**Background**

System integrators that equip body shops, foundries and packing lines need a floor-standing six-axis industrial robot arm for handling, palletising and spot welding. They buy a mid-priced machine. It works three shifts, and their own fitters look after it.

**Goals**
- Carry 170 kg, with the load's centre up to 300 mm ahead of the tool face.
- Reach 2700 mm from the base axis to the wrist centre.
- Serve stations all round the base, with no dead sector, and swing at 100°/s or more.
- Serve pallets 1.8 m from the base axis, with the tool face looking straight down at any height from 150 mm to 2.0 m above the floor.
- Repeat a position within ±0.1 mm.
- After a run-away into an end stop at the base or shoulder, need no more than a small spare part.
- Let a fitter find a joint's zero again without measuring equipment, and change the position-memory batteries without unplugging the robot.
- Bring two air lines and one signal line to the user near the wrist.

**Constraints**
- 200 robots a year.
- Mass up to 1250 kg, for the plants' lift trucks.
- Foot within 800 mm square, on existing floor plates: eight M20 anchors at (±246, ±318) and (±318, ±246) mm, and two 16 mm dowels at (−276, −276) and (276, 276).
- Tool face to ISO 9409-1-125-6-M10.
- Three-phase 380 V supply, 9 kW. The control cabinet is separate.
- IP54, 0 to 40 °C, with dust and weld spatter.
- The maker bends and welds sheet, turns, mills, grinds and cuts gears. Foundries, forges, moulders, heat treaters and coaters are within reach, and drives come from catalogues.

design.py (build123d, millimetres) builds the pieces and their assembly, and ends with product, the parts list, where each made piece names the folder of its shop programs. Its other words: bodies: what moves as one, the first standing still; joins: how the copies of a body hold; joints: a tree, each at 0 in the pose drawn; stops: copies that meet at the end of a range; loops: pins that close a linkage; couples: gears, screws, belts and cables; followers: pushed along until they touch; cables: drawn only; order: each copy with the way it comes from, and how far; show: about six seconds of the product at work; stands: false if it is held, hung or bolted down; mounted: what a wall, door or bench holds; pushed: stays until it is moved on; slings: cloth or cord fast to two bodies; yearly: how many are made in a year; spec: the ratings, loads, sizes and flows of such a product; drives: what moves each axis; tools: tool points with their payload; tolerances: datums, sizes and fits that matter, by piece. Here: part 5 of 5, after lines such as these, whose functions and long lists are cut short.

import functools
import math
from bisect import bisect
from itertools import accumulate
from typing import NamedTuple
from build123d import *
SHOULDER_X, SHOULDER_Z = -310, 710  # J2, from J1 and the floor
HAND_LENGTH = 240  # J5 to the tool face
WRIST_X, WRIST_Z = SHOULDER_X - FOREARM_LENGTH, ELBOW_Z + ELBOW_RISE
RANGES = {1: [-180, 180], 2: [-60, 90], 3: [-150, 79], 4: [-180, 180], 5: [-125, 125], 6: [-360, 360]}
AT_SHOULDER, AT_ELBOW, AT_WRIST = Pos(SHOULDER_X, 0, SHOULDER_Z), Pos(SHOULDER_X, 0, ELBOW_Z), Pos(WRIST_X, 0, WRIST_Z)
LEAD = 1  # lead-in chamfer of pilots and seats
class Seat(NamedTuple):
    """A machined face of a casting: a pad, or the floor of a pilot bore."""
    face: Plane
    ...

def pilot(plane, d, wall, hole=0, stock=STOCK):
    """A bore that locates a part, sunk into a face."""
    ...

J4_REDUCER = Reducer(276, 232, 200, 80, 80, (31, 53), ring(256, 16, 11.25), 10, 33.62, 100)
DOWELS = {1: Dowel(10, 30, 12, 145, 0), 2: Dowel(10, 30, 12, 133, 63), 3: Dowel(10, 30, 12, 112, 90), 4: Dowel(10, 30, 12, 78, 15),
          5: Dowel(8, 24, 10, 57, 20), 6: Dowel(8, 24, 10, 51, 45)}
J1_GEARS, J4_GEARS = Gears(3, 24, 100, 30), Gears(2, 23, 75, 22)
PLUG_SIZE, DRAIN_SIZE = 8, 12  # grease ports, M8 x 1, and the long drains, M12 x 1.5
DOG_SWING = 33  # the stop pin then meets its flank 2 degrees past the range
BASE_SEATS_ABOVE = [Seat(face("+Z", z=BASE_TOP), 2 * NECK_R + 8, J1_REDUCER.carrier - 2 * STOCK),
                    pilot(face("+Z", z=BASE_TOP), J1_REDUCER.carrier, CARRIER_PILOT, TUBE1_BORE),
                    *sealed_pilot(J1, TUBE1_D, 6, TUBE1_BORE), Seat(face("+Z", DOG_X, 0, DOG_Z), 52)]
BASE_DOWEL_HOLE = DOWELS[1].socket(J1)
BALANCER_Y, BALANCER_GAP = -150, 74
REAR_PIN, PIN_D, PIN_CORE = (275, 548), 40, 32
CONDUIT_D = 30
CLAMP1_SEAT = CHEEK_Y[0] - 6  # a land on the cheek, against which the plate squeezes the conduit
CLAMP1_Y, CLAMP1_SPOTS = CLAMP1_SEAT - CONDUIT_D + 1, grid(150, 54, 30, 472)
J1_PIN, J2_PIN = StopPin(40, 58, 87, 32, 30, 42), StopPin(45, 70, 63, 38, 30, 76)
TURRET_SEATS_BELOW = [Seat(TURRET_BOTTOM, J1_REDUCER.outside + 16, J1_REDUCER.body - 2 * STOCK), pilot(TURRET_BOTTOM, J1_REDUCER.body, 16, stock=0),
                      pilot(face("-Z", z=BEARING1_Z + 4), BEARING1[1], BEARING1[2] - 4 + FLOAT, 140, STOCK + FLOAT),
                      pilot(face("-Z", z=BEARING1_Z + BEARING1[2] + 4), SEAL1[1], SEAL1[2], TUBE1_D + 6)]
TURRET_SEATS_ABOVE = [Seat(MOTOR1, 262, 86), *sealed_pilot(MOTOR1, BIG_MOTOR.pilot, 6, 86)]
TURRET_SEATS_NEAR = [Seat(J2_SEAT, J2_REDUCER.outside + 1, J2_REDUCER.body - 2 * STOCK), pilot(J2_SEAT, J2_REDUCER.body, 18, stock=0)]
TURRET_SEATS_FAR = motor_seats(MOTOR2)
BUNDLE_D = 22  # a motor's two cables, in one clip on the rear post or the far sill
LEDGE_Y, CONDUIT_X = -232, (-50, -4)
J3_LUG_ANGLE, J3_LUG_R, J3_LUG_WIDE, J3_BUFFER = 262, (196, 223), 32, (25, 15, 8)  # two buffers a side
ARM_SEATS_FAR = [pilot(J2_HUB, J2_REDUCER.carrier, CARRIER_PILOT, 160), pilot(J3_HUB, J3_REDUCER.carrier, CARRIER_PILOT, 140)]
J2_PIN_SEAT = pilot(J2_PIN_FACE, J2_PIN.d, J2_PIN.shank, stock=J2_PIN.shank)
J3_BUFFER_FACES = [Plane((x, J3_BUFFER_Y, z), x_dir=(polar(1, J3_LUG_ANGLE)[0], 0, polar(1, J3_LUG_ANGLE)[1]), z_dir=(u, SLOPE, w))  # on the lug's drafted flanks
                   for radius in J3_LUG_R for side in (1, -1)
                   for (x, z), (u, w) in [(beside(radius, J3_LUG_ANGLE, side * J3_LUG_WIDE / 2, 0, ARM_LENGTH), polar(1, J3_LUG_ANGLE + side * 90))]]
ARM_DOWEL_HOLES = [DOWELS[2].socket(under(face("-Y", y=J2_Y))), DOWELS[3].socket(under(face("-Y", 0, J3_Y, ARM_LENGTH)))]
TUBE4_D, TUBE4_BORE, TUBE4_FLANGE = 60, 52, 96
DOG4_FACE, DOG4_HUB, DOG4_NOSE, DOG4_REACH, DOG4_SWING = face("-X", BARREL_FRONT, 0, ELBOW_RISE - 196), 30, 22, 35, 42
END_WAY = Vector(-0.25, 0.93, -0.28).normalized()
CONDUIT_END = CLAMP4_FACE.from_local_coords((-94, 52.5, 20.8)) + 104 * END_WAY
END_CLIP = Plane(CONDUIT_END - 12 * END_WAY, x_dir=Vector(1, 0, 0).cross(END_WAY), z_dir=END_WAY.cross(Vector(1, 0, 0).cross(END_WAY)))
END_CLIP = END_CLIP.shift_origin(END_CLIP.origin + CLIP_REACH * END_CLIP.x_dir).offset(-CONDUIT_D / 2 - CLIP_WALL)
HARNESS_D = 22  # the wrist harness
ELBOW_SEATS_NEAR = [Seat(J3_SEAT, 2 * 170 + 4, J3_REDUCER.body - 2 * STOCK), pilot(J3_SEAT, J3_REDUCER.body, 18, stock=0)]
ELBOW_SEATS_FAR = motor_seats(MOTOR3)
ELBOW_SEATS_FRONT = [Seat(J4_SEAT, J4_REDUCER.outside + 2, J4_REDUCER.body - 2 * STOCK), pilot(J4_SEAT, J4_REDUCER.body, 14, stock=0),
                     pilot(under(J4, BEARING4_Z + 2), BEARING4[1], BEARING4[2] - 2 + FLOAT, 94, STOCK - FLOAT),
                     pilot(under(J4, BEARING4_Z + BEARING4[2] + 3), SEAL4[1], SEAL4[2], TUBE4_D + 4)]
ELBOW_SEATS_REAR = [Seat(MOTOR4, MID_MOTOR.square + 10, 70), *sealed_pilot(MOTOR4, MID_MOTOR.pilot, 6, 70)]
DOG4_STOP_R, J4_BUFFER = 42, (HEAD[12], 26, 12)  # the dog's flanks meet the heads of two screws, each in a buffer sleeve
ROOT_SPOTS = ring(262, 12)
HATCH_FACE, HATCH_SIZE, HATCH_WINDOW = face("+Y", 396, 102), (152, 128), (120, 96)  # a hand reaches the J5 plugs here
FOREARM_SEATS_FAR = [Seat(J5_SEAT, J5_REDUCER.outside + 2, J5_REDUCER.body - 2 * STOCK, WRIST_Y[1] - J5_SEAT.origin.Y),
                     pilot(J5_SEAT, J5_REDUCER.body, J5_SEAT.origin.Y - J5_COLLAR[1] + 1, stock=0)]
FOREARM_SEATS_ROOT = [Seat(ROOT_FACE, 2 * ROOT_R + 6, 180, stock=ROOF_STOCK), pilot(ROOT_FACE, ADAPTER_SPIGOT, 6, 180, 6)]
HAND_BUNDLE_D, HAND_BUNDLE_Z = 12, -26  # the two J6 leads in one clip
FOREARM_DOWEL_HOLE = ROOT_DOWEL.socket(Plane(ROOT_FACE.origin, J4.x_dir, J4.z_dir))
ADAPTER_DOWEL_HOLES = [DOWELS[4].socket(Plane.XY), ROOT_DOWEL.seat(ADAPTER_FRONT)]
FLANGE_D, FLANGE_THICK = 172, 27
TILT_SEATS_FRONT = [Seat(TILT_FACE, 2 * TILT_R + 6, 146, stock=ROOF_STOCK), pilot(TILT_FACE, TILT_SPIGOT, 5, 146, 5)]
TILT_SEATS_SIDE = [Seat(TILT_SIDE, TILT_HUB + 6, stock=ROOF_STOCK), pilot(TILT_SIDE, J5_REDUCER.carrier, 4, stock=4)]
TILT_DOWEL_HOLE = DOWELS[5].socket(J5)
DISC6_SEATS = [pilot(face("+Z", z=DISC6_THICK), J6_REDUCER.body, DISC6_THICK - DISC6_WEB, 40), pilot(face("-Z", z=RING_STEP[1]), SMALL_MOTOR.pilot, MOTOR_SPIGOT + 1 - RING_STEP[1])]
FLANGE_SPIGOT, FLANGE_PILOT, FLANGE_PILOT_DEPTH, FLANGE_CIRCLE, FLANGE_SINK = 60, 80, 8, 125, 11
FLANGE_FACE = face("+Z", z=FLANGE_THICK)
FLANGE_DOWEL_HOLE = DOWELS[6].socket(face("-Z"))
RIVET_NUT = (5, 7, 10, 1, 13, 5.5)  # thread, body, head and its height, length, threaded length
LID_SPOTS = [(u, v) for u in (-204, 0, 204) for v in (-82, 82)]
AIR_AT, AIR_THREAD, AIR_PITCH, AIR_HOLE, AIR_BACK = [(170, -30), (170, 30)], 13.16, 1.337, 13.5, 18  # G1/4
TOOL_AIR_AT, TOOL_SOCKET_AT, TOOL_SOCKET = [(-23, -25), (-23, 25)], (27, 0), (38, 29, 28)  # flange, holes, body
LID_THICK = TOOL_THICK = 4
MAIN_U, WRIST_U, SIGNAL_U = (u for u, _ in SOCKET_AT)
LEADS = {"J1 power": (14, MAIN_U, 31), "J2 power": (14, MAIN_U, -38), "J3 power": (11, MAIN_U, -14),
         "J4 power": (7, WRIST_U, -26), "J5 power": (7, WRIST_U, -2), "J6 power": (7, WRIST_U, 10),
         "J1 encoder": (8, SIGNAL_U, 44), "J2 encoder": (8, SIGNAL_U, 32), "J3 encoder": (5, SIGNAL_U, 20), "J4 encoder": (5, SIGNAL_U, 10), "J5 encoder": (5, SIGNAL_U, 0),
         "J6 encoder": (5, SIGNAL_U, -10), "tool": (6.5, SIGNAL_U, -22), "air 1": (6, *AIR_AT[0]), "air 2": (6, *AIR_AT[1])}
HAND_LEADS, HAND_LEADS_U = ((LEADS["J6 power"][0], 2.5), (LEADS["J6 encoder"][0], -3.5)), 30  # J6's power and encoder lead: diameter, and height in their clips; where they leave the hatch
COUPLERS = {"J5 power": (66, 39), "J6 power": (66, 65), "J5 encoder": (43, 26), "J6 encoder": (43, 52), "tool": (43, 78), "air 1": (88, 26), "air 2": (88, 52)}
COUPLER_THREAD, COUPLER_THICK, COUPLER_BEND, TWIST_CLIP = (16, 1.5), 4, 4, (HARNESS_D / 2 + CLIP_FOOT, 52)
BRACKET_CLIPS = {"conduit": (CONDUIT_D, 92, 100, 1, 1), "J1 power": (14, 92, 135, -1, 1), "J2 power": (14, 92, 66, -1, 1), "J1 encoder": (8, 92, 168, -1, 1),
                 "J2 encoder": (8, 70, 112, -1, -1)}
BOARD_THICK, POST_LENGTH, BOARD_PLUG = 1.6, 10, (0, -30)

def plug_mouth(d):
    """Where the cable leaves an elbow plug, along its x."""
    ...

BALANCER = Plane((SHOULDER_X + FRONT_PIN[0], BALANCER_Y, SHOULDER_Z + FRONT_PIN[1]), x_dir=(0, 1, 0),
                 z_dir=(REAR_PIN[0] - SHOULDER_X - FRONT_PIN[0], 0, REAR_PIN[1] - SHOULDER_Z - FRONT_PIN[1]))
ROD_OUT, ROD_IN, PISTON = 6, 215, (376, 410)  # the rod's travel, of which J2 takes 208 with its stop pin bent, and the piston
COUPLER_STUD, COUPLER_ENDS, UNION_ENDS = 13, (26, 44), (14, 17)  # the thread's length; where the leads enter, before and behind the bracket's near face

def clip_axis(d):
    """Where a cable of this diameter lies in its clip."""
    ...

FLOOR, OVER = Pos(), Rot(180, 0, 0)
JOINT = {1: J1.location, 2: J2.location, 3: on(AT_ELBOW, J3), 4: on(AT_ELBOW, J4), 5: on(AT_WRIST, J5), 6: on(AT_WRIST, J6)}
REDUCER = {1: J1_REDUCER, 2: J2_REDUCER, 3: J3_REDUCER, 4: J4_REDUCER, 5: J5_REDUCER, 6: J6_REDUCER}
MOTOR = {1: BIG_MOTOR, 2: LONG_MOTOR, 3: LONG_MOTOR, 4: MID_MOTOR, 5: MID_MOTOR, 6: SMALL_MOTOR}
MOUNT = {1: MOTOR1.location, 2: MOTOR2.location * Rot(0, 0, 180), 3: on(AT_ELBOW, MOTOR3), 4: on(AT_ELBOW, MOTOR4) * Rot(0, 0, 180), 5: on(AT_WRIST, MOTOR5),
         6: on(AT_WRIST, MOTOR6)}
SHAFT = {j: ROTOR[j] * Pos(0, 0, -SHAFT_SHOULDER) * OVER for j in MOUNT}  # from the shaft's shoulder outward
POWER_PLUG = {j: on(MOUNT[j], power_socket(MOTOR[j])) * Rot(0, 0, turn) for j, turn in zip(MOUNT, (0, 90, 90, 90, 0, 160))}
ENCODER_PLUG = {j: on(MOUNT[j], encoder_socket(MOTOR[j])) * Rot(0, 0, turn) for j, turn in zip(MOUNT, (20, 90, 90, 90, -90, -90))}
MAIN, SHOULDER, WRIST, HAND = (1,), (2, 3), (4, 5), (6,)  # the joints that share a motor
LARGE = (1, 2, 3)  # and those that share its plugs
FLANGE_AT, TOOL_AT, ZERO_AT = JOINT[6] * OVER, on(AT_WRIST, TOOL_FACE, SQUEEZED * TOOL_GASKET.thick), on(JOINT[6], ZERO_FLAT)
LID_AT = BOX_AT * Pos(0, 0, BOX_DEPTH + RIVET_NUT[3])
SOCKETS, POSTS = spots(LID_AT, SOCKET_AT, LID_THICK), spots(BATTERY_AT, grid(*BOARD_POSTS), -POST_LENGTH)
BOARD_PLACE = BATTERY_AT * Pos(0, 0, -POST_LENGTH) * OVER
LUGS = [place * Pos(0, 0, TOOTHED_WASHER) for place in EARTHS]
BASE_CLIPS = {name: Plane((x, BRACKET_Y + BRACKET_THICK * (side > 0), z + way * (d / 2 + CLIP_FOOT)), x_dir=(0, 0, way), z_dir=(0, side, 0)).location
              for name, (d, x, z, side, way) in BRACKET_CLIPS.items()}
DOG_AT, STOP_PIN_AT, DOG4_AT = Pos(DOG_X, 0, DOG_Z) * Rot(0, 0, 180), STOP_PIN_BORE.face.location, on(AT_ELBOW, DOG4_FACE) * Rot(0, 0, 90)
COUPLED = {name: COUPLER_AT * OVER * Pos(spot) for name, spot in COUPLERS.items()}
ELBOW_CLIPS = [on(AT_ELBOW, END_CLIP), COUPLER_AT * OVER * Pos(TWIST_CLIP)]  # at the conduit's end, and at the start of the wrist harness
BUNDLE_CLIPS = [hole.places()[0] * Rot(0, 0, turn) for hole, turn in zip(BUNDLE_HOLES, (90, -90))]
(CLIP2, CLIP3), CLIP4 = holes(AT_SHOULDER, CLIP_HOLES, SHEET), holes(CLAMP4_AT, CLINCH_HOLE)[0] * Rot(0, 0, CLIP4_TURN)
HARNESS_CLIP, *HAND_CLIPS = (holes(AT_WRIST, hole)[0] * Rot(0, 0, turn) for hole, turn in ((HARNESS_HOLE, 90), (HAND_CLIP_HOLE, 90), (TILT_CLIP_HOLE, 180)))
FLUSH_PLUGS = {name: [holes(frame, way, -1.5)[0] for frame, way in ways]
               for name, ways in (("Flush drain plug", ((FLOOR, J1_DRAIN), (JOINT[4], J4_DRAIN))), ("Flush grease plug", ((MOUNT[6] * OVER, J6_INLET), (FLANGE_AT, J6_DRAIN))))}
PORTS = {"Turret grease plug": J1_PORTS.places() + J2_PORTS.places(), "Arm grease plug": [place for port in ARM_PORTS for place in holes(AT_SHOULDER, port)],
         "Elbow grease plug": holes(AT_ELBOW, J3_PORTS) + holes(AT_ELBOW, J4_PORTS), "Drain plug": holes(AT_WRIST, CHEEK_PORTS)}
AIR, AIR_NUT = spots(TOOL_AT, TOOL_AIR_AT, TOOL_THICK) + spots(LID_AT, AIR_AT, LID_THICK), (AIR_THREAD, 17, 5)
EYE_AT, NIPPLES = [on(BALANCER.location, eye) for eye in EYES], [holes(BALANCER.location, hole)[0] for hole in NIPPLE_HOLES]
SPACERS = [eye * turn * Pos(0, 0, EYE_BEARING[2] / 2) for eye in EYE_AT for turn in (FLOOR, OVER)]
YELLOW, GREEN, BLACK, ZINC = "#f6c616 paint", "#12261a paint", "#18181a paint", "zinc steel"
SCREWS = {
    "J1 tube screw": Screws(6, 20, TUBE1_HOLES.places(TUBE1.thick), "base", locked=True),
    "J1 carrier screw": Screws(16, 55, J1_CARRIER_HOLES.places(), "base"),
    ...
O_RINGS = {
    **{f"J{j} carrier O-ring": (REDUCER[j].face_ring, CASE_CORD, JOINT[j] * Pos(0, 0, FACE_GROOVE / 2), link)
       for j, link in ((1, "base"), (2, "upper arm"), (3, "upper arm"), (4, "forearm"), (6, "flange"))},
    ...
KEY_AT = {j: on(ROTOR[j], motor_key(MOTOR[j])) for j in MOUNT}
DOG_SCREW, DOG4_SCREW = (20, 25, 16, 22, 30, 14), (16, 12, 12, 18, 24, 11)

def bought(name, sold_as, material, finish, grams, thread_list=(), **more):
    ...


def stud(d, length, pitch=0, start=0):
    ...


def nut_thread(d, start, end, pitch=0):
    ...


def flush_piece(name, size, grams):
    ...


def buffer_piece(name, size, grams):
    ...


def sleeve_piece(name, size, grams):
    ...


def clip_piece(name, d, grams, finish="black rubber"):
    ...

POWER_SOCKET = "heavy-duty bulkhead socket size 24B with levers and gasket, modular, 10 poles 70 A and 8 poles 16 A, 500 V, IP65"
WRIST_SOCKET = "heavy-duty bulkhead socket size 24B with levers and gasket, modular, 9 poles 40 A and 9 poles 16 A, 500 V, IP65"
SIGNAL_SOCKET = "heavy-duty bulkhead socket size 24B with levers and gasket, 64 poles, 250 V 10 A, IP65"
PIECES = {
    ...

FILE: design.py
    **bought("Air union", "bulkhead push-in union for tube of 6, M{} x {}, 10 bar".format(*COUPLER_THREAD), "brass", "nickel", 32, stud(COUPLER_THREAD[0], COUPLER_STUD, COUPLER_THREAD[1])),
    **bought("J1 dog screw", "shoulder screw 20 x 25, M16, ISO 7379, 12.9", "steel", "blackened steel", 167, stud(16, DOG_SCREW[3])),
    **bought("J4 dog screw", "shoulder screw 16 x 12, M12, ISO 7379, 12.9", "steel", "blackened steel", 70, stud(12, DOG4_SCREW[3])),
    "Motor plate washer": {"bought": "ISO7089 M6", "finish": ZINC},
    "Forearm washer": {"bought": "ISO7089 M10", "finish": YELLOW},  # hardened, 300 HV
    "Clinch nut": {"bought": "CLINCH M6", "finish": ZINC}, "Earth nut": {"bought": "ISO4032 M6", "finish": ZINC},
    **bought("Rivet nut", "blind rivet nut M5, flat head, sheet 0.5-3, steel", "steel", ZINC, 2,
             nut_thread(5, RIVET_NUT[3] - RIVET_NUT[4] + RIVET_NUT[5], RIVET_NUT[3] - RIVET_NUT[4])),
    **sleeve_piece("J1 buffer", J1_PIN.buffer, 21), **sleeve_piece("J2 buffer", J2_PIN.buffer, 122), **buffer_piece("J3 buffer", J3_BUFFER, 19), **sleeve_piece("J4 buffer", J4_BUFFER, 4),
    **flush_piece("Flush drain plug", DRAIN_SIZE, 6.9), **flush_piece("Flush grease plug", PLUG_SIZE, 2.5),
    **{name: bought(name, "screw plug DIN908 M8x1, steel, hexagon socket 4, thread coated with sealant", "steel", YELLOW, 5.1, stud(PLUG_SIZE, 8, 1, 1.5))[name]
       for name in PORTS},
    **clip_piece("Conduit clip", CONDUIT_D, 20), **clip_piece("Elbow conduit clip", CONDUIT_D, 20, ZINC), **clip_piece("Motor cable clip", BUNDLE_D, 17),
    **clip_piece("Power cable clip", LEADS["J1 power"][0], 13), **clip_piece("Harness clip", HARNESS_D, 19), **clip_piece("Hand cable clip", HAND_BUNDLE_D, 13),
    **clip_piece("Encoder cable clip", LEADS["J1 encoder"][0], 10),
    **bought("Air fitting", "bulkhead air fitting G1/4, push-in for tube of 8 outside and of 6 inside, 10 bar", "brass", "nickel", 26, stud(AIR_THREAD, 10, AIR_PITCH)),
    **bought("Air fitting nut", "lock nut G1/4, hexagon 17, 5 thick, brass", "brass", "nickel", 5, nut_thread(AIR_THREAD, 0, AIR_NUT[2], AIR_PITCH)),
    **bought("Tool socket", "square flange socket shell 20, 17 poles, 24 V 5 A", "aluminium", "nickel", 45),
    **bought("Power socket housing", POWER_SOCKET, "aluminium", "aluminium", 190), **bought("Power socket insert", POWER_SOCKET, "PC", "dark grey plastic", 150),
    **bought("Wrist socket housing", WRIST_SOCKET, "aluminium", "aluminium", 190), **bought("Wrist socket insert", WRIST_SOCKET, "PC", "dark grey plastic", 150),
    **bought("Signal socket housing", SIGNAL_SOCKET, "aluminium", "aluminium", 190), **bought("Signal socket insert", SIGNAL_SOCKET, "PC", "dark grey plastic", 150),
    **bought("Standoff", "board standoff M3 x 10, tapped right through, brass", "brass", "nickel", 1.6, nut_thread(3, 0, POST_LENGTH)),
    **bought("Earth terminal", "earth cable lug M6, 6 mm2", "copper", "tin", 2),
    **bought("Earth toothed washer", "toothed lock washer DIN6797 A 6.4", "steel", ZINC, 0.3),
    **bought("Harness grommet", f"split cable grommet for a hole of {TUBE4_BORE} and a cable of {HARNESS_D}, nbr", "rubber NBR", "black rubber", 48),
    **{name: {"bought": size.standard, "finish": size.finish} for name, size in SCREWS.items()},
}


def copies(name, *numbers):
    """The copies of a piece by number; without numbers, the first, or all of a set of screws or plugs."""
    count = len(SCREWS[name].places) if name in SCREWS else len(PORTS.get(name, [1]))
    return [f"{name}-{k}" for k in numbers or range(1, count + 1)]


def named(*names):
    return [copy for name in names for copy in ([name] if name[-1].isdigit() else copies(name))]


def motor_part(j, part):
    kind, joints = next(entry for entry in (("Main", MAIN), ("Shoulder", SHOULDER), ("Wrist", WRIST), ("Hand", HAND)) if j in entry[1])
    k = joints.index(j) + 1
    return copies(f"{kind} motor {part}", *((2 * k - 1, 2 * k) if part == "bearing" else (k,)))


def motor_case(j):
    return [copy for part in ("housing", "stator", "brake", "encoder", "bearing") for copy in motor_part(j, part)]


def motor_shaft(j):
    return motor_part(j, "rotor") + motor_part(j, "key")


def plugs(j):
    power = f"Main power plug-{j}" if j in LARGE else f"Wrist power plug-{j - 3}" if j in WRIST else "Hand power plug-1"
    return [power, f"Main encoder plug-{j}" if j in LARGE else f"Wrist encoder plug-{j - 3}"]


def dowel(j):
    return f"Dowel pin-{j}" if j < 5 else f"Wrist dowel pin-{j - 4}"


def reducer_case(j):
    return named(f"J{j} reducer case") + copies(f"J{j} reducer bearing", 1, 2)


def drive_side(j):
    """All of a drive that stands still on the link that carries its motor."""
    return motor_case(j) + plugs(j) + reducer_case(j) + ([] if j == 5 else named(f"J{j} O-ring"))


FOREARM_WASHERS = copies("Forearm washer", *range(1, len(ROOT_SPOTS) + 1))
COUPLER_SOCKETS = copies("Power coupler socket", 1, 2) + copies("Signal coupler socket", 1, 2, 3) + copies("Air union", 1, 2)
COUPLER_PLUGS = copies("Power coupler plug", 1, 2) + copies("Signal coupler plug", 1, 2, 3)
BODIES = {
    "base": named("Base", "J1 reducer carrier", dowel(1)),
    "turret": drive_side(1) + drive_side(2) + named("Turret", "J1 gear bearing outer ring", "J1 tube seal", "Input seal-1", "Rear pin", "Stop pin", "Turret grease plug",
                                                    "J1 buffer", "Turret clamp plate", "Motor cable clip-1", "Motor cable clip-2", "Balancer bearing inner ring-2")
              + copies("Balancer spacer", 3, 4),
    "upper arm": named("Upper arm", "J2 reducer carrier", "J3 reducer carrier", "Front pin", dowel(2), dowel(3), "Arm grease plug", "Lower clamp plate",
                       "Upper clamp plate", "Conduit clip-1", "Conduit clip-2", "Access cover", "J2 stop pin", "J2 buffer", "Balancer bearing inner ring-1")
                 + copies("Balancer spacer", 1, 2) + copies("J3 buffer", 1, 2, 3, 4),
    "elbow": drive_side(3) + drive_side(4) + named("Elbow housing", "J4 gear bearing outer ring", "J4 tube seal", "Input seal-2", "Elbow grease plug",
                                                   "Elbow clamp plate", "Clinch nut", "Elbow conduit clip", "J4 dog screw", "Conduit clip-4", "Harness clip-2", "Coupler bracket")
             + copies("J4 buffer", 1, 2) + COUPLER_SOCKETS + COUPLER_PLUGS,
    "forearm": drive_side(5) + named("Forearm", "Adapter ring", "J4 reducer carrier", "J4 cable tube", "Harness grommet", "J5 motor plate", "Belt", "Belt cover",
                                     "Cover gasket", "Tool plate", "Tool plate gasket", "Tool socket", "Tension cam", "Drain plug", dowel(4),
                                     "Dowel pin-5", "Flush drain plug-2", "Harness clip", "Hand cable clip-1", "Hatch cover", "Hatch gasket")
               + copies("Air fitting", 1, 2) + copies("Air fitting nut", 1, 2) + copies("Motor plate washer", 1, 2, 3, 4, 5) + FOREARM_WASHERS,
    "wrist": drive_side(6) + named("Tilt body", "J5 reducer carrier", "J6 motor disc", "Zero plate", dowel(5), "Flush grease plug-1", "Hand cable clip-2"),
    "flange": named("Tool flange", "J6 reducer carrier", dowel(6), "Flush grease plug-2"),
    "J1 wheel": named("J1 centre gear", "J1 reducer input", "J1 gear bearing inner ring"),
    "J1 rotor": motor_shaft(1) + named("J1 pinion", "Large end washer"),
    "J2 rotor": motor_shaft(2) + named("J2 reducer input"),
    "J3 rotor": motor_shaft(3) + named("J3 reducer input"),
    "J4 wheel": named("J4 centre gear", "J4 reducer input", "J4 gear bearing inner ring"),
    "J4 rotor": motor_shaft(4) + named("J4 pinion", "Small end washer-1"),
    "J5 pulley": named("J5 reducer input", "J5 input key", "Large pulley", "Small end washer-2"),
    "J5 rotor": motor_shaft(5) + named("Small pulley", "Small end washer-3"),
    "J6 rotor": motor_shaft(6) + named("J6 reducer input"),
    "balancer barrel": named("Balancer eye", "Balancer barrel", "Bellows band", "Balancer bearing outer ring-1", "Balancer circlip-1", "Grease nipple-1"),
    "balancer rod": named("Balancer rod", "Bellows", "Balancer bearing outer ring-2", "Balancer circlip-2", "Grease nipple-2"),
    "J1 dog": named("J1 stop dog"),
    "J4 dog": named("J4 stop dog"),
}
BODIES = {link: members + named(*(name for name, size in SCREWS.items() if size.body == link), *(name for name, size in O_RINGS.items() if size[3] == link))
          for link, members in BODIES.items()}

X, Y, Z = Vector(1, 0, 0), Vector(0, 1, 0), Vector(0, 0, 1)


def listed(vector):
    return [round(value, 5) for value in vector]


def along(place, way=Z):
    """A direction of a place, in the product's frame."""
    return (place * Pos(way)).position - place.position


def hinge(name, on_body, moves, place, axis=None, **more):
    return {"name": name, "type": "hinge", "on": on_body, "moves": moves, "at": listed(place.position), "axis": listed(axis or along(place)), **more}


LINKS = ["base", "turret", "upper arm", "elbow", "forearm", "wrist", "flange"]
AXES = {1: Z, 2: -Y, 3: -Y, 4: X, 5: -Y, 6: X}
# The loads are those of 170 kg whose centre lies 300 mm off the flange. The ratings are the lesser of what reducers bear and motors give, and leave the balancer out.
# J2 asks at most 6.6 kN m beyond what the balancer's 27 to 33 kN carry (leaning back by 60 degrees; 5.3 leaning forward), and its motor gives 48 x 183 x 0.85 = 7.5.
# J3 asks 4.3, and its motor gives 48 x 159 x 0.85 = 6.5. J5 asks 0.94, and its motor gives 12.7 x 125 x 0.82 = 1.3, of which 1.04 are left to it in the closed forearm.
# The motors of J4 and J6 give 12.7 x 110 x 0.85 = 1.19 and 8.3 x 81 x 0.85 = 0.57.
# The J2 bearings are tilted by 7 kN m from the balancer and at most 7.8 from J1, of 15; those of J4 by 3.3 at rest and 6.2 at J3's peak, of 7.
RATINGS = {1: (3100, 7800, 120), 2: (7000, 11000, 110), 3: (4900, 7800, 120), 4: (1100, 2400, 200), 5: (1000, 2400, 210), 6: (550, 1200, 265)}  # rated and peak N m, degrees a second
CARRIED_BY = {1: "turret", 2: "turret", 3: "elbow", 4: "elbow", 5: "forearm", 6: "wrist"}  # each motor
REDUCER_INPUT = {1: "J1 wheel", 2: "J2 rotor", 3: "J3 rotor", 4: "J4 wheel", 5: "J5 pulley", 6: "J6 rotor"}
JOINTS = [
    *[hinge(f"J{j}", LINKS[j - 1], LINKS[j], JOINT[j], AXES[j], range=RANGES[j]) for j in JOINT],
    *[hinge(f"J{j} rotor", CARRIED_BY[j], f"J{j} rotor", MOUNT[j], AXES[j]) for j in JOINT],
    *[hinge(REDUCER_INPUT[j], CARRIED_BY[j], REDUCER_INPUT[j], JOINT[j], AXES[j]) for j in (1, 4, 5)],
    # The balancer's two joints move with J2 only; this range merely takes in all that J2 gives it
    hinge("balancer swing", "upper arm", "balancer barrel", BALANCER.location, -Y, range=[-80, 60]),
    {"name": "balancer stroke", "type": "slide", "on": "balancer barrel", "moves": "balancer rod", "at": listed(BALANCER.origin), "axis": listed(BALANCER.z_dir),
     "range": [-ROD_IN, ROD_OUT]},
    hinge("J1 dog", "base", "J1 dog", DOG_AT, range=[-DOG_SWING, DOG_SWING]),
    hinge("J4 dog", "elbow", "J4 dog", DOG4_AT, range=[-DOG4_SWING, DOG4_SWING]),
]
COUPLES = [
    *[{"follows": REDUCER_INPUT[j], "drive": f"J{j}", "ratio": REDUCER[j].ratio, "between": named(f"J{j} reducer input", f"J{j} reducer carrier"), "unit": True}
      for j in JOINT],
    *[{"follows": f"J{j} rotor", "drive": f"J{j} wheel", "ratio": -gears.wheel / gears.pinion, "between": named(f"J{j} pinion", f"J{j} centre gear")}
      for j, gears in ((1, J1_GEARS), (4, J4_GEARS))],
    {"follows": "J5 rotor", "drive": "J5 pulley", "between": named("Small pulley", "Large pulley"), "belt": "Belt-1"},
]
JOINS = [
    *[[*motor_part(j, "key"), *motor_part(j, "rotor"), "press"] for j in JOINT], ["J5 input key-1", "J5 reducer input-1", "press"],
    *[[dowel(j), f"J{j} reducer carrier-1", "press"] for j in JOINT], ["Dowel pin-5", "Adapter ring-1", "press"],
    ["J1 tube seal-1", "Turret-1", "press"], ["Input seal-1", "Turret-1", "press"], ["J4 tube seal-1", "Elbow housing-1", "press"],
    ["Input seal-2", "Elbow housing-1", "press"],
    *[[f"J{j} gear bearing inner ring-1", f"J{j} centre gear-1", "press"] for j in (1, 4)],
    ["Balancer circlip-1", "Balancer eye-1", "snap"], ["Balancer circlip-2", "Balancer rod-1", "snap"],
    ["J1 buffer-1", "Stop pin-1", "press"], ["J2 buffer-1", "J2 stop pin-1", "press"], *[[f"J4 buffer-{k}", f"J4 stop screw-{k}", "press"] for k in (1, 2)],
    ["Harness grommet-1", "J4 cable tube-1", "press"],
    ["Clinch nut-1", "Elbow clamp plate-1", "press"], *[[nut, "Connector box-1", "crimp"] for nut in copies("Rivet nut", *range(1, len(LID_SPOTS) + 1))],
]


def close_bores(*seats, dowels=(), placed=()):
    """Pilots are bored to H7, and dowel holes reamed in a jig that sits in the pilot; the first seat is the face that the piece is measured from.
    placed: the bores on which gears depend, each with its position to that face and the first pilot."""
    on_seat = lambda seat, r, z: listed(seat.face.from_local_coords((0, r, z)))
    position = lambda seat: {"position": zone for bore, zone in placed if bore is seat}
    bores = [{"at": on_seat(seat, seat.d / 2, (seat.wall - seat.lead) / 2), "size": "H7", "ra": 1.6, **position(seat)} for seat in seats if seat.lead]
    holes = [{"at": listed(hole.places(-hole.depth / 2)[0].position), "d": hole.d, "size": "H7", "position": 0.15} for hole in dowels]
    return {"general": "ISO 2768-mK", "datums": [on_seat(seats[0], (seats[0].d + seats[0].hole) / 4, 0), bores[0]["at"]], "features": bores + holes}


# A sun gear runs 0.03 true in its reducer. The centres of a spur stage stray by 0.05 at most, of the 0.17 (J1) and 0.11 (J4) that would use up its backlash.
# These bores are finished on the jig grinder, from the pilot on their other side
SUN_TRUE, SPUR_TRUE = 0.03, 0.05
TURRET_TRUE = [(TURRET_SEATS_FAR[1], SUN_TRUE), *((seat, SPUR_TRUE) for seat in (*TURRET_SEATS_BELOW[1:3], TURRET_SEATS_ABOVE[-1]))]
ELBOW_TRUE = [(ELBOW_SEATS_FAR[1], SUN_TRUE), *((seat, SPUR_TRUE) for seat in (*ELBOW_SEATS_FRONT[1:3], ELBOW_SEATS_REAR[-1]))]
TOLERANCES = {"Base": close_bores(*BASE_SEATS_ABOVE[1:], dowels=[BASE_DOWEL_HOLE]),
              "Turret": close_bores(*TURRET_SEATS_NEAR, *TURRET_SEATS_FAR, *TURRET_SEATS_BELOW, *TURRET_SEATS_ABOVE, placed=TURRET_TRUE),
              "Upper arm": close_bores(*ARM_SEATS_FAR, J2_PIN_SEAT, dowels=ARM_DOWEL_HOLES),
              "Elbow housing": close_bores(*ELBOW_SEATS_NEAR, *ELBOW_SEATS_FAR, *ELBOW_SEATS_FRONT, *ELBOW_SEATS_REAR, placed=ELBOW_TRUE),
              "J6 motor disc": close_bores(*DISC6_SEATS, placed=[(DISC6_SEATS[-1], SUN_TRUE)]),
              "Adapter ring": close_bores(Seat(Plane.XY, J4_REDUCER.carrier, TUBE4_D, wall=5, lead=LEAD), dowels=ADAPTER_DOWEL_HOLES),
              "Forearm": close_bores(*FOREARM_SEATS_ROOT, *FOREARM_SEATS_FAR, dowels=[FOREARM_DOWEL_HOLE]),
              "Tilt body": close_bores(*TILT_SEATS_FRONT, *TILT_SEATS_SIDE, dowels=[TILT_DOWEL_HOLE]),
              "Tool flange": close_bores(Seat(FLANGE_FACE, FLANGE_D, FLANGE_CIRCLE), pilot(FLANGE_FACE, FLANGE_PILOT, FLANGE_PILOT_DEPTH), dowels=[FLANGE_DOWEL_HOLE])}


# ---------------------------------------------------------------- order of assembly
def put(what, way=None, travel=0, **more):
    step = {"put": named(what) if isinstance(what, str) and what[0] != "@" else [what] if isinstance(what, str) else what, **more}
    return step | ({"from": listed(way), "travel": travel} if way else {})


def drive_in(*names):
    """Screws go in along their own axes."""
    return [put(name, along(SCREWS[name].places[0]), SCREWS[name].length + (130 if "draw" in name else 5)) for name in names]


def one_by_one(members, places, travel):
    return [put(copy, along(place), travel) for copy, place in zip(members, places)]


def built(name, way, travel, *steps, **more):
    """A group is built aside, and then put in."""
    return [{"group": name, "steps": list(steps)}, put("@" + name, way, travel, **more)]


def flush_plugs(name):
    return one_by_one(copies(name, 1, 2), FLUSH_PLUGS[name], 15)


def motor_with_key(j):
    return [put(motor_case(j) + motor_part(j, "rotor")), put(motor_part(j, "key"), along(KEY_AT[j]), 15)]


def plugged(j):
    return one_by_one(plugs(j), (POWER_PLUG[j], ENCODER_PLUG[j]), 20)[::-1]


def sealed_reducer(j):
    """A reducer with its dowel and its O-rings, which grease holds in their grooves; a solid one's input gear comes with the motor."""
    unit = put(reducer_case(j) + named(f"J{j} reducer carrier") + (named(f"J{j} reducer input") if j in (1, 4, 5) else []))
    rings = [] if j == 5 else [put(f"J{j} O-ring", along(JOINT[j]), REDUCER[j].length), put(f"J{j} carrier O-ring", -along(JOINT[j]), 10)]
    return [unit, *rings, put(dowel(j), -along(JOINT[j]), DOWELS[j].length)]


def hollow_drive(j):
    """A hollow reducer with its centre gear and that gear's bearing."""
    way = along(JOINT[j])
    return [*sealed_reducer(j), put(f"J{j} centre gear", way, 30), *drive_in(f"J{j} gear screw"),
            put(named(f"J{j} gear bearing inner ring", f"J{j} gear bearing outer ring"), way, 25)]


def motor_with_wheel(j, wheel, washer, screw):
    way = along(SHAFT[j])
    return [*motor_with_key(j), put(f"J{j} motor O-ring", way, 90), put(wheel, way, 90), put(washer, way, 20), *drive_in(screw)]


def input_gear(j):
    return [put(f"J{j} reducer input", along(SHAFT[j]), 90), *drive_in(f"J{j} draw bolt")]


def motor_fitted(j, *steps):
    return [*built(f"J{j} motor", along(MOUNT[j]), 130 if steps else 240, *(steps or motor_with_key(j) + input_gear(j))), *drive_in(f"J{j} motor screw"), *plugged(j)]


# The base stands on an open stand, so that what is screwed in from below can be reached; the balancer goes in without pressure, and is filled last
ORDER = [
    put("Base"), put("J1 tube O-ring", Z, 20), put("J1 cable tube", Z, 30), *drive_in("J1 tube screw"), flush_plugs("Flush drain plug")[0],
    put("J1 stop dog", Z, 60), put("J1 dog screw", Z, 70),
    *built("turret", Z, 260, put("Turret"), put("J1 tube seal", -Z, 150), *built("J1 drive", -Z, 140, *hollow_drive(1)), *drive_in("J1 case screw"),
           put("Stop pin", -Z, 140), *drive_in("Stop pin screw"), put("J1 buffer", -Z, 35)),
    *drive_in("J1 carrier screw"), *motor_fitted(1, *motor_with_wheel(1, "J1 pinion", "Large end washer", "J1 pinion screw")),
    put("Input seal-1", Y, 30), *built("J2 drive", -Y, 420, *sealed_reducer(2)), *drive_in("J2 case screw"), *motor_fitted(2),
    *one_by_one(copies("Turret grease plug"), PORTS["Turret grease plug"], 15),
    *built("upper arm", -Y, 340, put("Upper arm"), *[put(f"J3 buffer-{k + 1}", flank.z_dir, 20) for k, flank in enumerate(J3_BUFFER_FACES)],
           put("J2 stop pin", Y, 75), *drive_in("J2 pin screw"), put("J2 buffer", Y, 35),
           put("Arm grease plug", -Y, 15)),
    *drive_in("J2 hub screw", "J2 large hub screw"),
    *built("balancer", -X, 950, put(named("Balancer eye", "Balancer barrel", "Balancer rod", "Bellows", "Bellows band")),
           *[put(named(f"Balancer bearing outer ring-{k}", f"Balancer bearing inner ring-{k}"), Y, 40) for k in (1, 2)], put(copies("Balancer circlip", 1, 2), Y, 15),
           *one_by_one(copies("Grease nipple", 1, 2), NIPPLES, 10), *one_by_one(copies("Balancer spacer", 1, 2, 3, 4), SPACERS, 15),
           turn={"at": [REAR_PIN[0], BALANCER_Y, REAR_PIN[1]], "axis": listed(-Y), "angle": 12}),
    put("Rear pin", Y, 150), put("Front pin", -Y, 215), *drive_in("Rear pin screw", "Front pin screw"),
    *built("elbow", Y, 200, put("Elbow housing"), put("Input seal-2", Y, 30), *built("J3 drive", -Y, 200, *sealed_reducer(3)), *drive_in("J3 case screw"),
           *motor_fitted(3),
           put("J4 tube seal", -X, 110), *built("J4 drive", -X, 110, *hollow_drive(4)), *drive_in("J4 case screw"),
           *one_by_one(copies("Elbow grease plug"), PORTS["Elbow grease plug"], 15),
           *built("couplers", None, 0, put("Coupler bracket"), put(COUPLER_SOCKETS, -Y, 20), put("Harness clip-2", -Y, 20), *drive_in("Harness clip screw"),
                  path=[listed(8 * X), listed(280 * Z)]),
           *drive_in("Coupler bracket screw"), put(COUPLER_PLUGS, Y, 12), put("Conduit clip-4", END_CLIP.z_dir, 20), *drive_in("End clip screw"),
           *motor_fitted(4, *motor_with_wheel(4, "J4 pinion", "Small end washer-1", "J4 pinion screw")),
           put("J4 stop dog", -X, 40), put("J4 dog screw", -X, 30), *drive_in("J4 stop screw"), put(copies("J4 buffer", 1, 2), -X, 15)),
    *drive_in("J3 hub screw", "J3 large hub screw"),
    *built("adapter", -X, 60, put("Adapter ring"), put("Dowel pin-5", -X, 30), flush_plugs("Flush drain plug")[1]), *drive_in("J4 carrier screw"),
    put("J4 tube O-ring", -X, 20), put("J4 cable tube", -X, 180), *drive_in("J4 tube screw"), put("Harness grommet", -X, 25),
    put("Forearm", -X, 30), *[put(copy, -X, 55) for copy in FOREARM_WASHERS + copies("Forearm screw")],
    put("Drain plug", Y, 15), *built("J5 drive", Y, 130, *sealed_reducer(5), put("J5 input key", X, 15)), *drive_in("J5 case screw"),
    *built("hand", Y, 240, put("Tilt body"),
           *built("J6 drive", -X, 220, *motor_with_key(6), put("J6 motor O-ring", -X, 60), put("J6 motor disc", -X, 60), *drive_in("J6 motor screw"), *input_gear(6),
                  *built("J6 reducer", -X, 80, *sealed_reducer(6))),
           *drive_in("J6 case screw"), *plugged(6), put("Tool flange", -X, 20), *drive_in("Flange screw"), put("Zero plate", -Y, 15),
           *drive_in("Zero plate screw"), *flush_plugs("Flush grease plug"), put("Hand cable clip-2", Z, 30), *drive_in("Wrist clip screw")),
    *drive_in("J5 carrier screw"),
    *built("J5 motor", -Y, 260, *motor_with_key(5), put("J5 motor plate", -Y, 70), *drive_in("J5 motor screw")), put(copies("Motor plate washer", 1, 2, 3, 4), -Y, 20),
    *drive_in("Motor plate screw"),
    *[put(plug, path=[listed(12 * X), listed(190 * Y)]) for plug in plugs(5)],
    put("Harness clip", -Y, 220), put("Forearm clip screw-1", -Y, 220), put("Hand cable clip-1", Y, 20), put("Forearm clip screw-2", Y, 20),
    put("Hatch gasket", Y, 20), put("Hatch cover", Y, 20), *drive_in("Hatch screw"),
    # The slack belt is laid round the small pulley, and with the motor slid inward it goes onto the large one from the side
    put("Large pulley", -Y, 60), *built("belt", -Y, 70, put("Small pulley"), put("Belt", in_place="threaded")),
    put(copies("Small end washer", 2, 3), -Y, 20), *drive_in("Large pulley screw", "Small pulley screw"),
    # The cam goes in between the belt's two runs and draws it tight; the plate's screws are tightened after it
    put("Tension cam", -Y, 70), put("Motor plate washer-5", -Y, 70), put("Tension cam screw", -Y, 70),
    put("Cover gasket", -Y, 30), put("Belt cover", -Y, 40), *drive_in("Belt cover screw"),
    put("Tool plate gasket", -Y, 30),
    *built("tool plate", -Y, 40, put("Tool plate"), put(named("Tool socket", "Air fitting-1", "Air fitting-2"), -Y, 30), put(copies("Air fitting nut", 1, 2), Y, 20),
           *drive_in("Tool socket screw")),
    *drive_in("Tool plate screw"),
    put(named("Turret clamp plate", "Lower clamp plate", "Upper clamp plate", "Access cover"), -Y, 80),
    *built("elbow clamp", -Y, 80, put("Elbow clamp plate"), put("Clinch nut", along(CLIP4 * OVER), 10)), put(copies("Conduit clip", 1, 2), -Y, 80),
    put("Elbow conduit clip", along(CLIP4), 20),
    *drive_in("Turret clamp screw", "Arm clamp screw", "Arm clip screw", "Elbow clamp screw", "Elbow clip screw", "Access cover screw"),
    *one_by_one(copies("Motor cable clip", 1, 2) + copies("Turret clip screw"), 2 * BUNDLE_CLIPS, 20),
    *built("cable bracket", -Z, 230, put("Cable bracket"),
           *one_by_one(["Conduit clip-3", *copies("Power cable clip", 1, 2), *copies("Encoder cable clip", 1, 2), *copies("Base clip screw")], 2 * [*BASE_CLIPS.values()], 20)),
    put("Bracket screw", -Z, 230),
    put("Box gasket", X, 20), *built("connector box", X, 40, put("Connector box"), put(copies("Rivet nut", *range(1, len(LID_SPOTS) + 1)), X, 20)),
    *drive_in("Box screw"),
    put("Earth toothed washer-2", X, 8), put("Earth terminal-2", X, 8), put("Earth screw-2", X, 17), put("Connector plate gasket", X, 20),
    *built("connector plate", X, 80, put("Connector plate"), put(named("Power socket housing", "Power socket insert"), X, 40),
           *[put(named(f"{kind} socket housing", f"{kind} socket insert"), X, 40) for kind in ("Wrist", "Signal")], *drive_in("Base socket screw"),
           put(copies("Air fitting", 3, 4), X, 25), put(copies("Air fitting nut", 3, 4), -X, 20),
           put("Earth toothed washer-1", -X, 15), put("Earth terminal-1", -X, 15), put("Earth screw-1", -X, 17), put("Earth nut", X, 10)),
    *drive_in("Connector plate screw"), put("Battery cover gasket", X, 20),
    *built("battery", X, 60, put("Battery cover"), put(copies("Standoff", 1, 2, 3, 4), -X, 15), *drive_in("Standoff screw"), put("Battery board", -X, 20),
           *drive_in("Board screw")),
    *drive_in("Battery cover screw"),
]

# ---------------------------------------------------------------- cables
def run(link, *corners, frame=FLOOR):
    """The corners of a cable's stretch on one link."""
    return link, [(frame * Pos(corner)).position for corner in corners]


def cable(d, *runs, finish="black rubber"):
    """Each run is bent to three diameters or more at its corners; from one run to the next the cable hangs free."""
    radius, through = max(3.05 * d, 24), []
    for link, points in runs:
        ways = [(b - a).normalized() for a, b in zip(points, points[1:])]
        through.append((link, points[0], ways[0]))
        for at, u, v in zip(points[1:], ways, ways[1:]):
            half = math.radians(u.get_angle(v)) / 2
            leg = radius * math.tan(half) if half > 0.3 else 2 * radius * math.tan(half)
            if (at - u * leg - through[-1][1]).dot(u) < 0:
                raise ValueError(f"no room to bend before {at}")
            middle = [(link, at + (v - u).normalized() * radius * (1 / math.cos(half) - 1), (u + v).normalized())] if half > 0.3 else []
            through += [(link, at - u * leg, u), *middle, (link, at + v * leg, v)]
        through.append((link, points[-1], ways[-1]))
    return {"d": d, "finish": finish, "through": [[link, listed(at), listed(way)] for link, at, way in through]}


def into(j, which, lead):
    """The last stretch of a motor's power (0) or encoder (1) cable."""
    mouth = plug_mouth(MOTOR[j].plugs[which])
    return run(None, mouth + lead * X, mouth, frame=(POWER_PLUG, ENCODER_PLUG)[which][j])[1]


def out_of(place, depth, lead, u=0, v=0):
    """The first stretch from the back of a socket or fitting."""
    return run(None, (u, v, -depth), (u, v, -depth - lead), frame=place)[1]


def wrist(*points):
    return run(None, *points, frame=AT_WRIST)[1]


def in_clip(clip, d):
    return (clip * clip_axis(d)).position


HELD = {name: in_clip(clip, BRACKET_CLIPS[name][0]) for name, clip in BASE_CLIPS.items()}
CONDUIT_START, HARNESS_END = HELD["conduit"] + 48 * X, in_clip(HARNESS_CLIP, HARNESS_D) - 10 * X
CONDUIT_Y, CLIP2_AXIS = (CLAMP1_SEAT + CLAMP1_Y) / 2, in_clip(CLIP2, CONDUIT_D)
HARNESS_START = in_clip(ELBOW_CLIPS[1], HARNESS_D) + 14 * X
LOWER_X, UPPER_X = (SHOULDER_X + x for x in CONDUIT_X)
# Where each lead lies across the conduit, and across the wrist harness
IN_CONDUIT = {"J3 power": (-3.5, 7), "J3 encoder": (4.5, 10), "J4 power": (8.5, 5), "J4 encoder": (11, -1), "J5 power": (-4.5, -9), "J6 power": (3, -10),
              "J5 encoder": (-10, 2), "J6 encoder": (-2, -1), "tool": (4, -1), "air 1": (-9, -4), "air 2": (8.5, -6)}
IN_HARNESS = {"J5 power": (-7, 0), "J6 power": (7, -1), "J5 encoder": (4.5, 5.5), "J6 encoder": (2.5, -6.5), "tool": (0, 0), "air 1": (-3.5, -6), "air 2": (-2, 6.5)}
# Each lead's service loop in the tunnel: the x at which it crosses, that at which it comes back, and its height between them
LOOP_Y, KINDS = 104, ("power", "encoder")
LOOPS = {"J1 power": (298, 201, 165), "J2 power": (326, 214, 56), "J3 power": (300, 226, 126), "J4 power": (274, 185, 104), "J5 power": (325, 216, 84), "J6 power": (284, 177, 92),
         "J1 encoder": (323, 220, 152), "J2 encoder": (241, 189, 134), "J3 encoder": (315, 196, 112), "J4 encoder": (324, 170, 117), "J5 encoder": (332, 262, 135),
         "J6 encoder": (334, 224, 98), "tool": (334, 209, 75), "air 1": (176, 225, 66), "air 2": (124, 173, 106)}
# The ways of the leads on the elbow: a straight start, the corners about J3, and a straight end
TO_MOTORS = {(3, 0): (10, (-163, -34, 300), (-121, 140, 290), 16), (3, 1): (12, (-149, -1, 291), (-109, 128, 286), 14), (4, 0): (25, (-126, -39, 277), 22), (4, 1): (26, (-96, -37, 290), 20)}
TO_COUPLERS = {"J5 power": (13, (-163, -52, 259), 17), "J6 power": (30, (-122, -41, 225), 11), "J5 encoder": (14, (-160, -46, 267), 16), "J6 encoder": (21, (-143, -41, 274), 22),
               "tool": (21, (-114, -39, 247), 14), "air 1": (12, (-172, -55, 273), 17), "air 2": (17, (-141, -47, 235), 14)}
TO_HARNESS = {"J5 power": (27, (-98, 79, 278), 42), "J6 power": (30, (-100, 90, 253), 30), "J5 encoder": (35, (-95, 65, 285), 30), "J6 encoder": (24, (-75, 85, 238), 22),
              "tool": (40, (-70, 62, 296), 23), "air 1": (45, (-55, 47, 290), 56), "air 2": (20, (-79, 65, 220), 55)}


def lead(name, *runs):
    return cable(LEADS[name][0], *runs, finish="blue plastic" if "air" in name else "black rubber")


def elbow(*points):
    return run(None, *points, frame=AT_ELBOW)[1]


def from_box(name, line):
    """A lead runs from its socket or fitting straight through the box gasket, and round a loop that lets the connector plate be drawn off, to the line of a clip."""
    start, (x, back, z) = (LID_AT * Pos(*LEADS[name][1:], LID_THICK - (AIR_BACK if "air" in name else 22))).position, LOOPS[name]
    return [start, (x, start.Y, start.Z), (x, LOOP_Y, z), (back, LOOP_Y, z), (back, line.Y, line.Z)]


def past_clip(name, x):
    """A lead's way from the box through its clip on the bracket, to where it turns up into the J1 tube."""
    return [*from_box(name, HELD[name]), (x, HELD[name].Y, HELD[name].Z)]


def in_bundle(j, which, *xs):
    """The way of a motor's power (0) or encoder (1) cable through its clip on the turret."""
    at = in_clip(BUNDLE_CLIPS[j - 1], BUNDLE_D)
    return [(x, at.Y, at.Z + (4, -7)[which]) for x in xs]


def into_conduit(name):
    end = CONDUIT_START + (0, *IN_CONDUIT[name])
    return lead(name, run("base", *from_box(name, end), end))


def from_conduit(name, straight, *corners):
    start = CONDUIT_END + IN_CONDUIT[name][0] * END_CLIP.z_dir + IN_CONDUIT[name][1] * END_CLIP.x_dir
    return elbow(start, start + straight * END_WAY, *corners)


def coupled(name):
    """A lead of the wrist on the elbow: from the conduit to its coupler, and from there round the bracket into the harness."""
    near, far = UNION_ENDS if "air" in name else COUPLER_ENDS
    (*way, last), (first, corner, straight), end = TO_COUPLERS[name], TO_HARNESS[name], HARNESS_START + (0, *IN_HARNESS[name])
    return [lead(name, run("elbow", *from_conduit(name, *way), *out_of(COUPLED[name] * OVER, near, last)[::-1])),
            lead(name, run("elbow", *out_of(COUPLED[name], far, first), *elbow(corner), end + straight * X, end))]


def from_harness(name, straight):
    return [HARNESS_END + (0, *IN_HARNESS[name]), HARNESS_END + (-straight, *IN_HARNESS[name])]


def from_lug(k):
    return run(None, (22, 0, 3), (44, 0, 3), frame=LUGS[k])[1]


def to_hand(which):
    """The forearm's part of J6's power (0) or encoder (1) lead: out through the hatch gasket and a clip, and round a slack loop to the axis of J5."""
    x, y, z = HATCH_FACE.origin.X - HAND_LEADS_U, in_clip(HAND_CLIPS[0], HAND_BUNDLE_D).Y, HAND_BUNDLE_Z + HAND_LEADS[which][1]
    return run("forearm", *from_harness(f"J6 {KINDS[which]}", 34),
               *wrist((HATCH_FACE.origin.X + 30, 64, z), (x, 64, z), (x, y + 27, z), (292, y, z), (230, y, z), (140, 180, z - 40), (60, 216, z - 16)))


def on_hand(which, *corners):
    """The wrist's part: J5 only twists it, as it comes into its clip along the axis."""
    return run("wrist", *wrist(*((0, y, HAND_LEADS[which][1]) for y in (170, 106)), *corners[:-1]), *into(6, which, corners[-1]))


# The cabinet, on three-phase 380 V and 11 kVA behind a 32 A breaker, holds the six amplifiers, the 24 V brake supply and the two-channel stop circuit that cuts the drives. It is left out.
# Rails at the base: three amplifier outputs of 0 to 400 V for J1 (42 A at peak), J2 and J3 (66 A), on the 70 A poles of the power socket;
# three for J4 and J5 (29 A) and J6 (19 A), on the 40 A poles of the wrist socket; beside each, its switched brake output of 24 V 1.3 A;
# 5 V 1 A and six serial pairs for the encoders, and the user's 24 V 2 A, on the signal socket; 3.6 V from the battery board while the cabinet is off, through a resistor and a diode for each cell;
# earth from the power socket to a screw of its own in the base, and to another in the connector plate.
# Each motor has a power cable (three phases, earth, brake pair) and an encoder cable of its own, and none is spliced. Those of J1 and J2 run up the J1 tube.
# Cores, with ETFE insulation, and the most they carry at rest: 6 mm2 for J1 and J2 (22 A), 4 mm2 for J3 (18 A), 1.5 mm2 for J4 to J6 (8 A).
# The eight cables of J3 to J6, the tool's cable and two air lines run through the conduit, and fill 61% of its bore of 28. It is clipped at both ends.
# Those of J3 and J4 end in their motors' plugs. The other seven end in sealed couplers on the elbow; the wrist harness, which they fill by 66%, is plugged on there,
# and is changed by drawing those plugs forward through the J4 tube.
# All are rated for a twist of 360 degrees a metre: J4 twists the 620 mm between the harness's two clips by 290, and J5 the loop of the J6 leads by 330.
CABLES = [
    cable(CONDUIT_D, run("base", CONDUIT_START, (-4, CONDUIT_START.Y, CONDUIT_START.Z), (-4, CONDUIT_START.Y, 200)),
          run("turret", (-4, 26, 360), (-4, 26, 464), (60, -180, 466), (60, CONDUIT_Y, 472), (-200, CONDUIT_Y, 472), (-262, CONDUIT_Y, 490)),
          run("upper arm", (LOWER_X, CONDUIT_Y, 640), (LOWER_X, CONDUIT_Y, 945), (LOWER_X, CLIP2_AXIS.Y, 1015), (LOWER_X, CLIP2_AXIS.Y, 1200), (UPPER_X - 10, -236, 1400),
              (UPPER_X, CLIP2_AXIS.Y, 1640), (UPPER_X, CLIP2_AXIS.Y, 1720)),
          run("elbow", *elbow((-24, -330, 80), (-38, -385, 200)), *(in_clip(CLIP4 * Pos(0, y), CONDUIT_D) for y in (75, -46)),
              *elbow(CONDUIT_END - 72 * END_WAY, CONDUIT_END))),  # it bows out from the head, which gives J3 its slack
    lead("J1 power", run("base", *past_clip("J1 power", 29), (29, -4, 200)), run("turret", (29, -4, 400), (29, -4, 496), *in_bundle(1, 0, 130, 290), *into(1, 0, 143))),
    lead("J1 encoder", run("base", *past_clip("J1 encoder", 74), (22, -24, 168), (22, -24, 200)),
         run("turret", (22, -24, 400), (38, -20, 474), *in_bundle(1, 1, 110, 256), (250, 120, 470), (225, 200, 470), *into(1, 1, 70))),
    lead("J2 power", run("base", *past_clip("J2 power", -29), (-29, -4, 200)),
         run("turret", (-29, -4, 400), (-29, -4, 490), (-6, 130, 486), *in_bundle(2, 0, -10, -158), *into(2, 0, 150))),
    lead("J2 encoder", run("base", *past_clip("J2 encoder", 52), (-22, -26, 112), (-22, -26, 200)),
         run("turret", (-22, -26, 400), (-32, -26, 504), (-2, 136, 500), (10, 236, 400), *in_bundle(2, 1, 8, -192), *into(2, 1, 130))),
    *[into_conduit(name) for name in IN_CONDUIT],
    cable(6, run("base", *out_of(BOARD_PLACE * OVER, 8, 50, BOARD_PLUG[0], -BOARD_PLUG[1]), (400, 130, 134), (400, 130, 70), (400, SIGNAL_U, 70),
                 (SOCKETS[2] * Pos(0, -34, -22)).position)),  # battery lead, with a loop
    cable(5, run("base", *from_lug(0), (380, 100, 170), (380, MAIN_U, 170), (417, MAIN_U, 146), (SOCKETS[0] * Pos(0, 42, -22)).position), finish="green plastic"),  # earth of the connector plate
    cable(5, run("base", *from_lug(1), (388, 76, 182), (388, 56, 90), (388, 0, 90), (392, -14, 182), (396, MAIN_U, 182), (424, MAIN_U, 154),
                 (SOCKETS[0] * Pos(0, 49, -22)).position), finish="green plastic"),  # earth of the robot
    *[lead(name, run("elbow", *from_conduit(name, *way), *into(j, which, last))) for (j, which), (*way, last) in TO_MOTORS.items() for name in [f"J{j} {KINDS[which]}"]],
    *[stretch for name in COUPLERS for stretch in coupled(name)],
    cable(HARNESS_D, run("elbow", HARNESS_START, HARNESS_START - 30 * X), run("forearm", HARNESS_END + 18 * X, HARNESS_END)),  # wrist harness
    lead("J5 power", run("forearm", *from_harness("J5 power", 30), *wrist((456, -104, 0)), *into(5, 0, 35))),
    lead("J5 encoder", run("forearm", *from_harness("J5 encoder", 36), *wrist((428, 27, 68)), *into(5, 1, 30))),
    lead("J6 power", to_hand(0), on_hand(0, (-42, 106, 60), (36, 104, 82), 48)),
    lead("J6 encoder", to_hand(1), on_hand(1, (4, 106, -60), (-62, 106, -100), (-62, 106, -152), 114)),
    lead("tool", run("forearm", *out_of(TOOL_AT * Pos(*TOOL_SOCKET_AT, TOOL_THICK), 16, 50), *wrist((462, -76, 18)), *from_harness("tool", 26)[::-1])),
    *[lead(name, run("forearm", *out_of(AIR[k], AIR_BACK, 40), *wrist((442, -66, z)), *from_harness(name, 46)[::-1])) for k, name, z in ((0, "air 1", -49), (1, "air 2", 56))],
]

product = {
    "name": "Six-axis industrial robot arm, 170 kg, 2700 mm",
    "yearly": 200,
    "pieces": PIECES,
    "bodies": BODIES,
    "joins": JOINS,
    "joints": JOINTS,
    "couples": COUPLES,
    "loops": [{"between": ["balancer rod", "turret"], "at": [REAR_PIN[0], BALANCER_Y, REAR_PIN[1]], "axis": listed(Y)}],
    "slings": [["Bellows-1", "balancer barrel", "balancer rod"]],  # a rubber bellows that folds with the stroke and never stops it
    "followers": [{"joint": "J1 dog", "between": named("J1 stop dog", "J1 buffer"), "pushed": True},
                  {"joint": "J4 dog", "between": named("J4 stop dog", "Adapter ring"), "pushed": True}],
    "stops": [*[{"joint": "J1 dog", "at": way * DOG_SWING, "between": named("J1 stop dog", "Base")} for way in (1, -1)],
              *[{"joint": "J4 dog", "at": way * DOG4_SWING, "between": named("J4 stop dog", f"J4 buffer-{k}")} for way, k in ((-1, 1), (1, 2))],
              *[{"joint": "balancer stroke", "at": end, "between": named("Balancer rod", "Balancer barrel")} for end in (-ROD_IN, ROD_OUT)]],
    "drives": [{"joint": f"J{j}", "by": motor_part(j, "stator") + motor_part(j, "rotor"), "rated": rated, "peak": peak, "speed": speed, "brake": True}
               for j, (rated, peak, speed) in RATINGS.items()],
    "tools": [{"on": "Tool flange-1", "at": [WRIST_X - HAND_LENGTH, 0, WRIST_Z], "payload_kg": 170}],
    "tolerances": TOLERANCES,
    "cables": CABLES,
    "order": ORDER,
    "show": [{"move": {"J1": 50, "J2": 40, "J3": 10, "J5": 40, "J6": 90}, "seconds": 1.4},
             {"move": {"J1": 20, "J2": 5, "J3": -25, "J5": 110, "J6": 0}, "seconds": 1.1},
             {"move": {"J1": -70, "J2": 25, "J3": -10, "J4": 120, "J5": 45, "J6": -200}, "seconds": 1.6},
             {"move": {"J1": -70, "J2": -25, "J3": 20, "J4": 0, "J5": -40, "J6": 0}, "seconds": 1.2},
             {"move": {"J1": 0, "J2": 0, "J3": 0, "J5": 0}, "seconds": 1.1}],
    "stands": False,
    "mounted": ["Base-1"],  # by eight M20 anchors and two dowels, which belong to the floor
    "spec": {"grams": 1121000, "volts": 380, "watts": 9000, "ip": 54, "mates": [["Tool flange-1", f"PCD {FLANGE_CIRCLE}"]]},
}
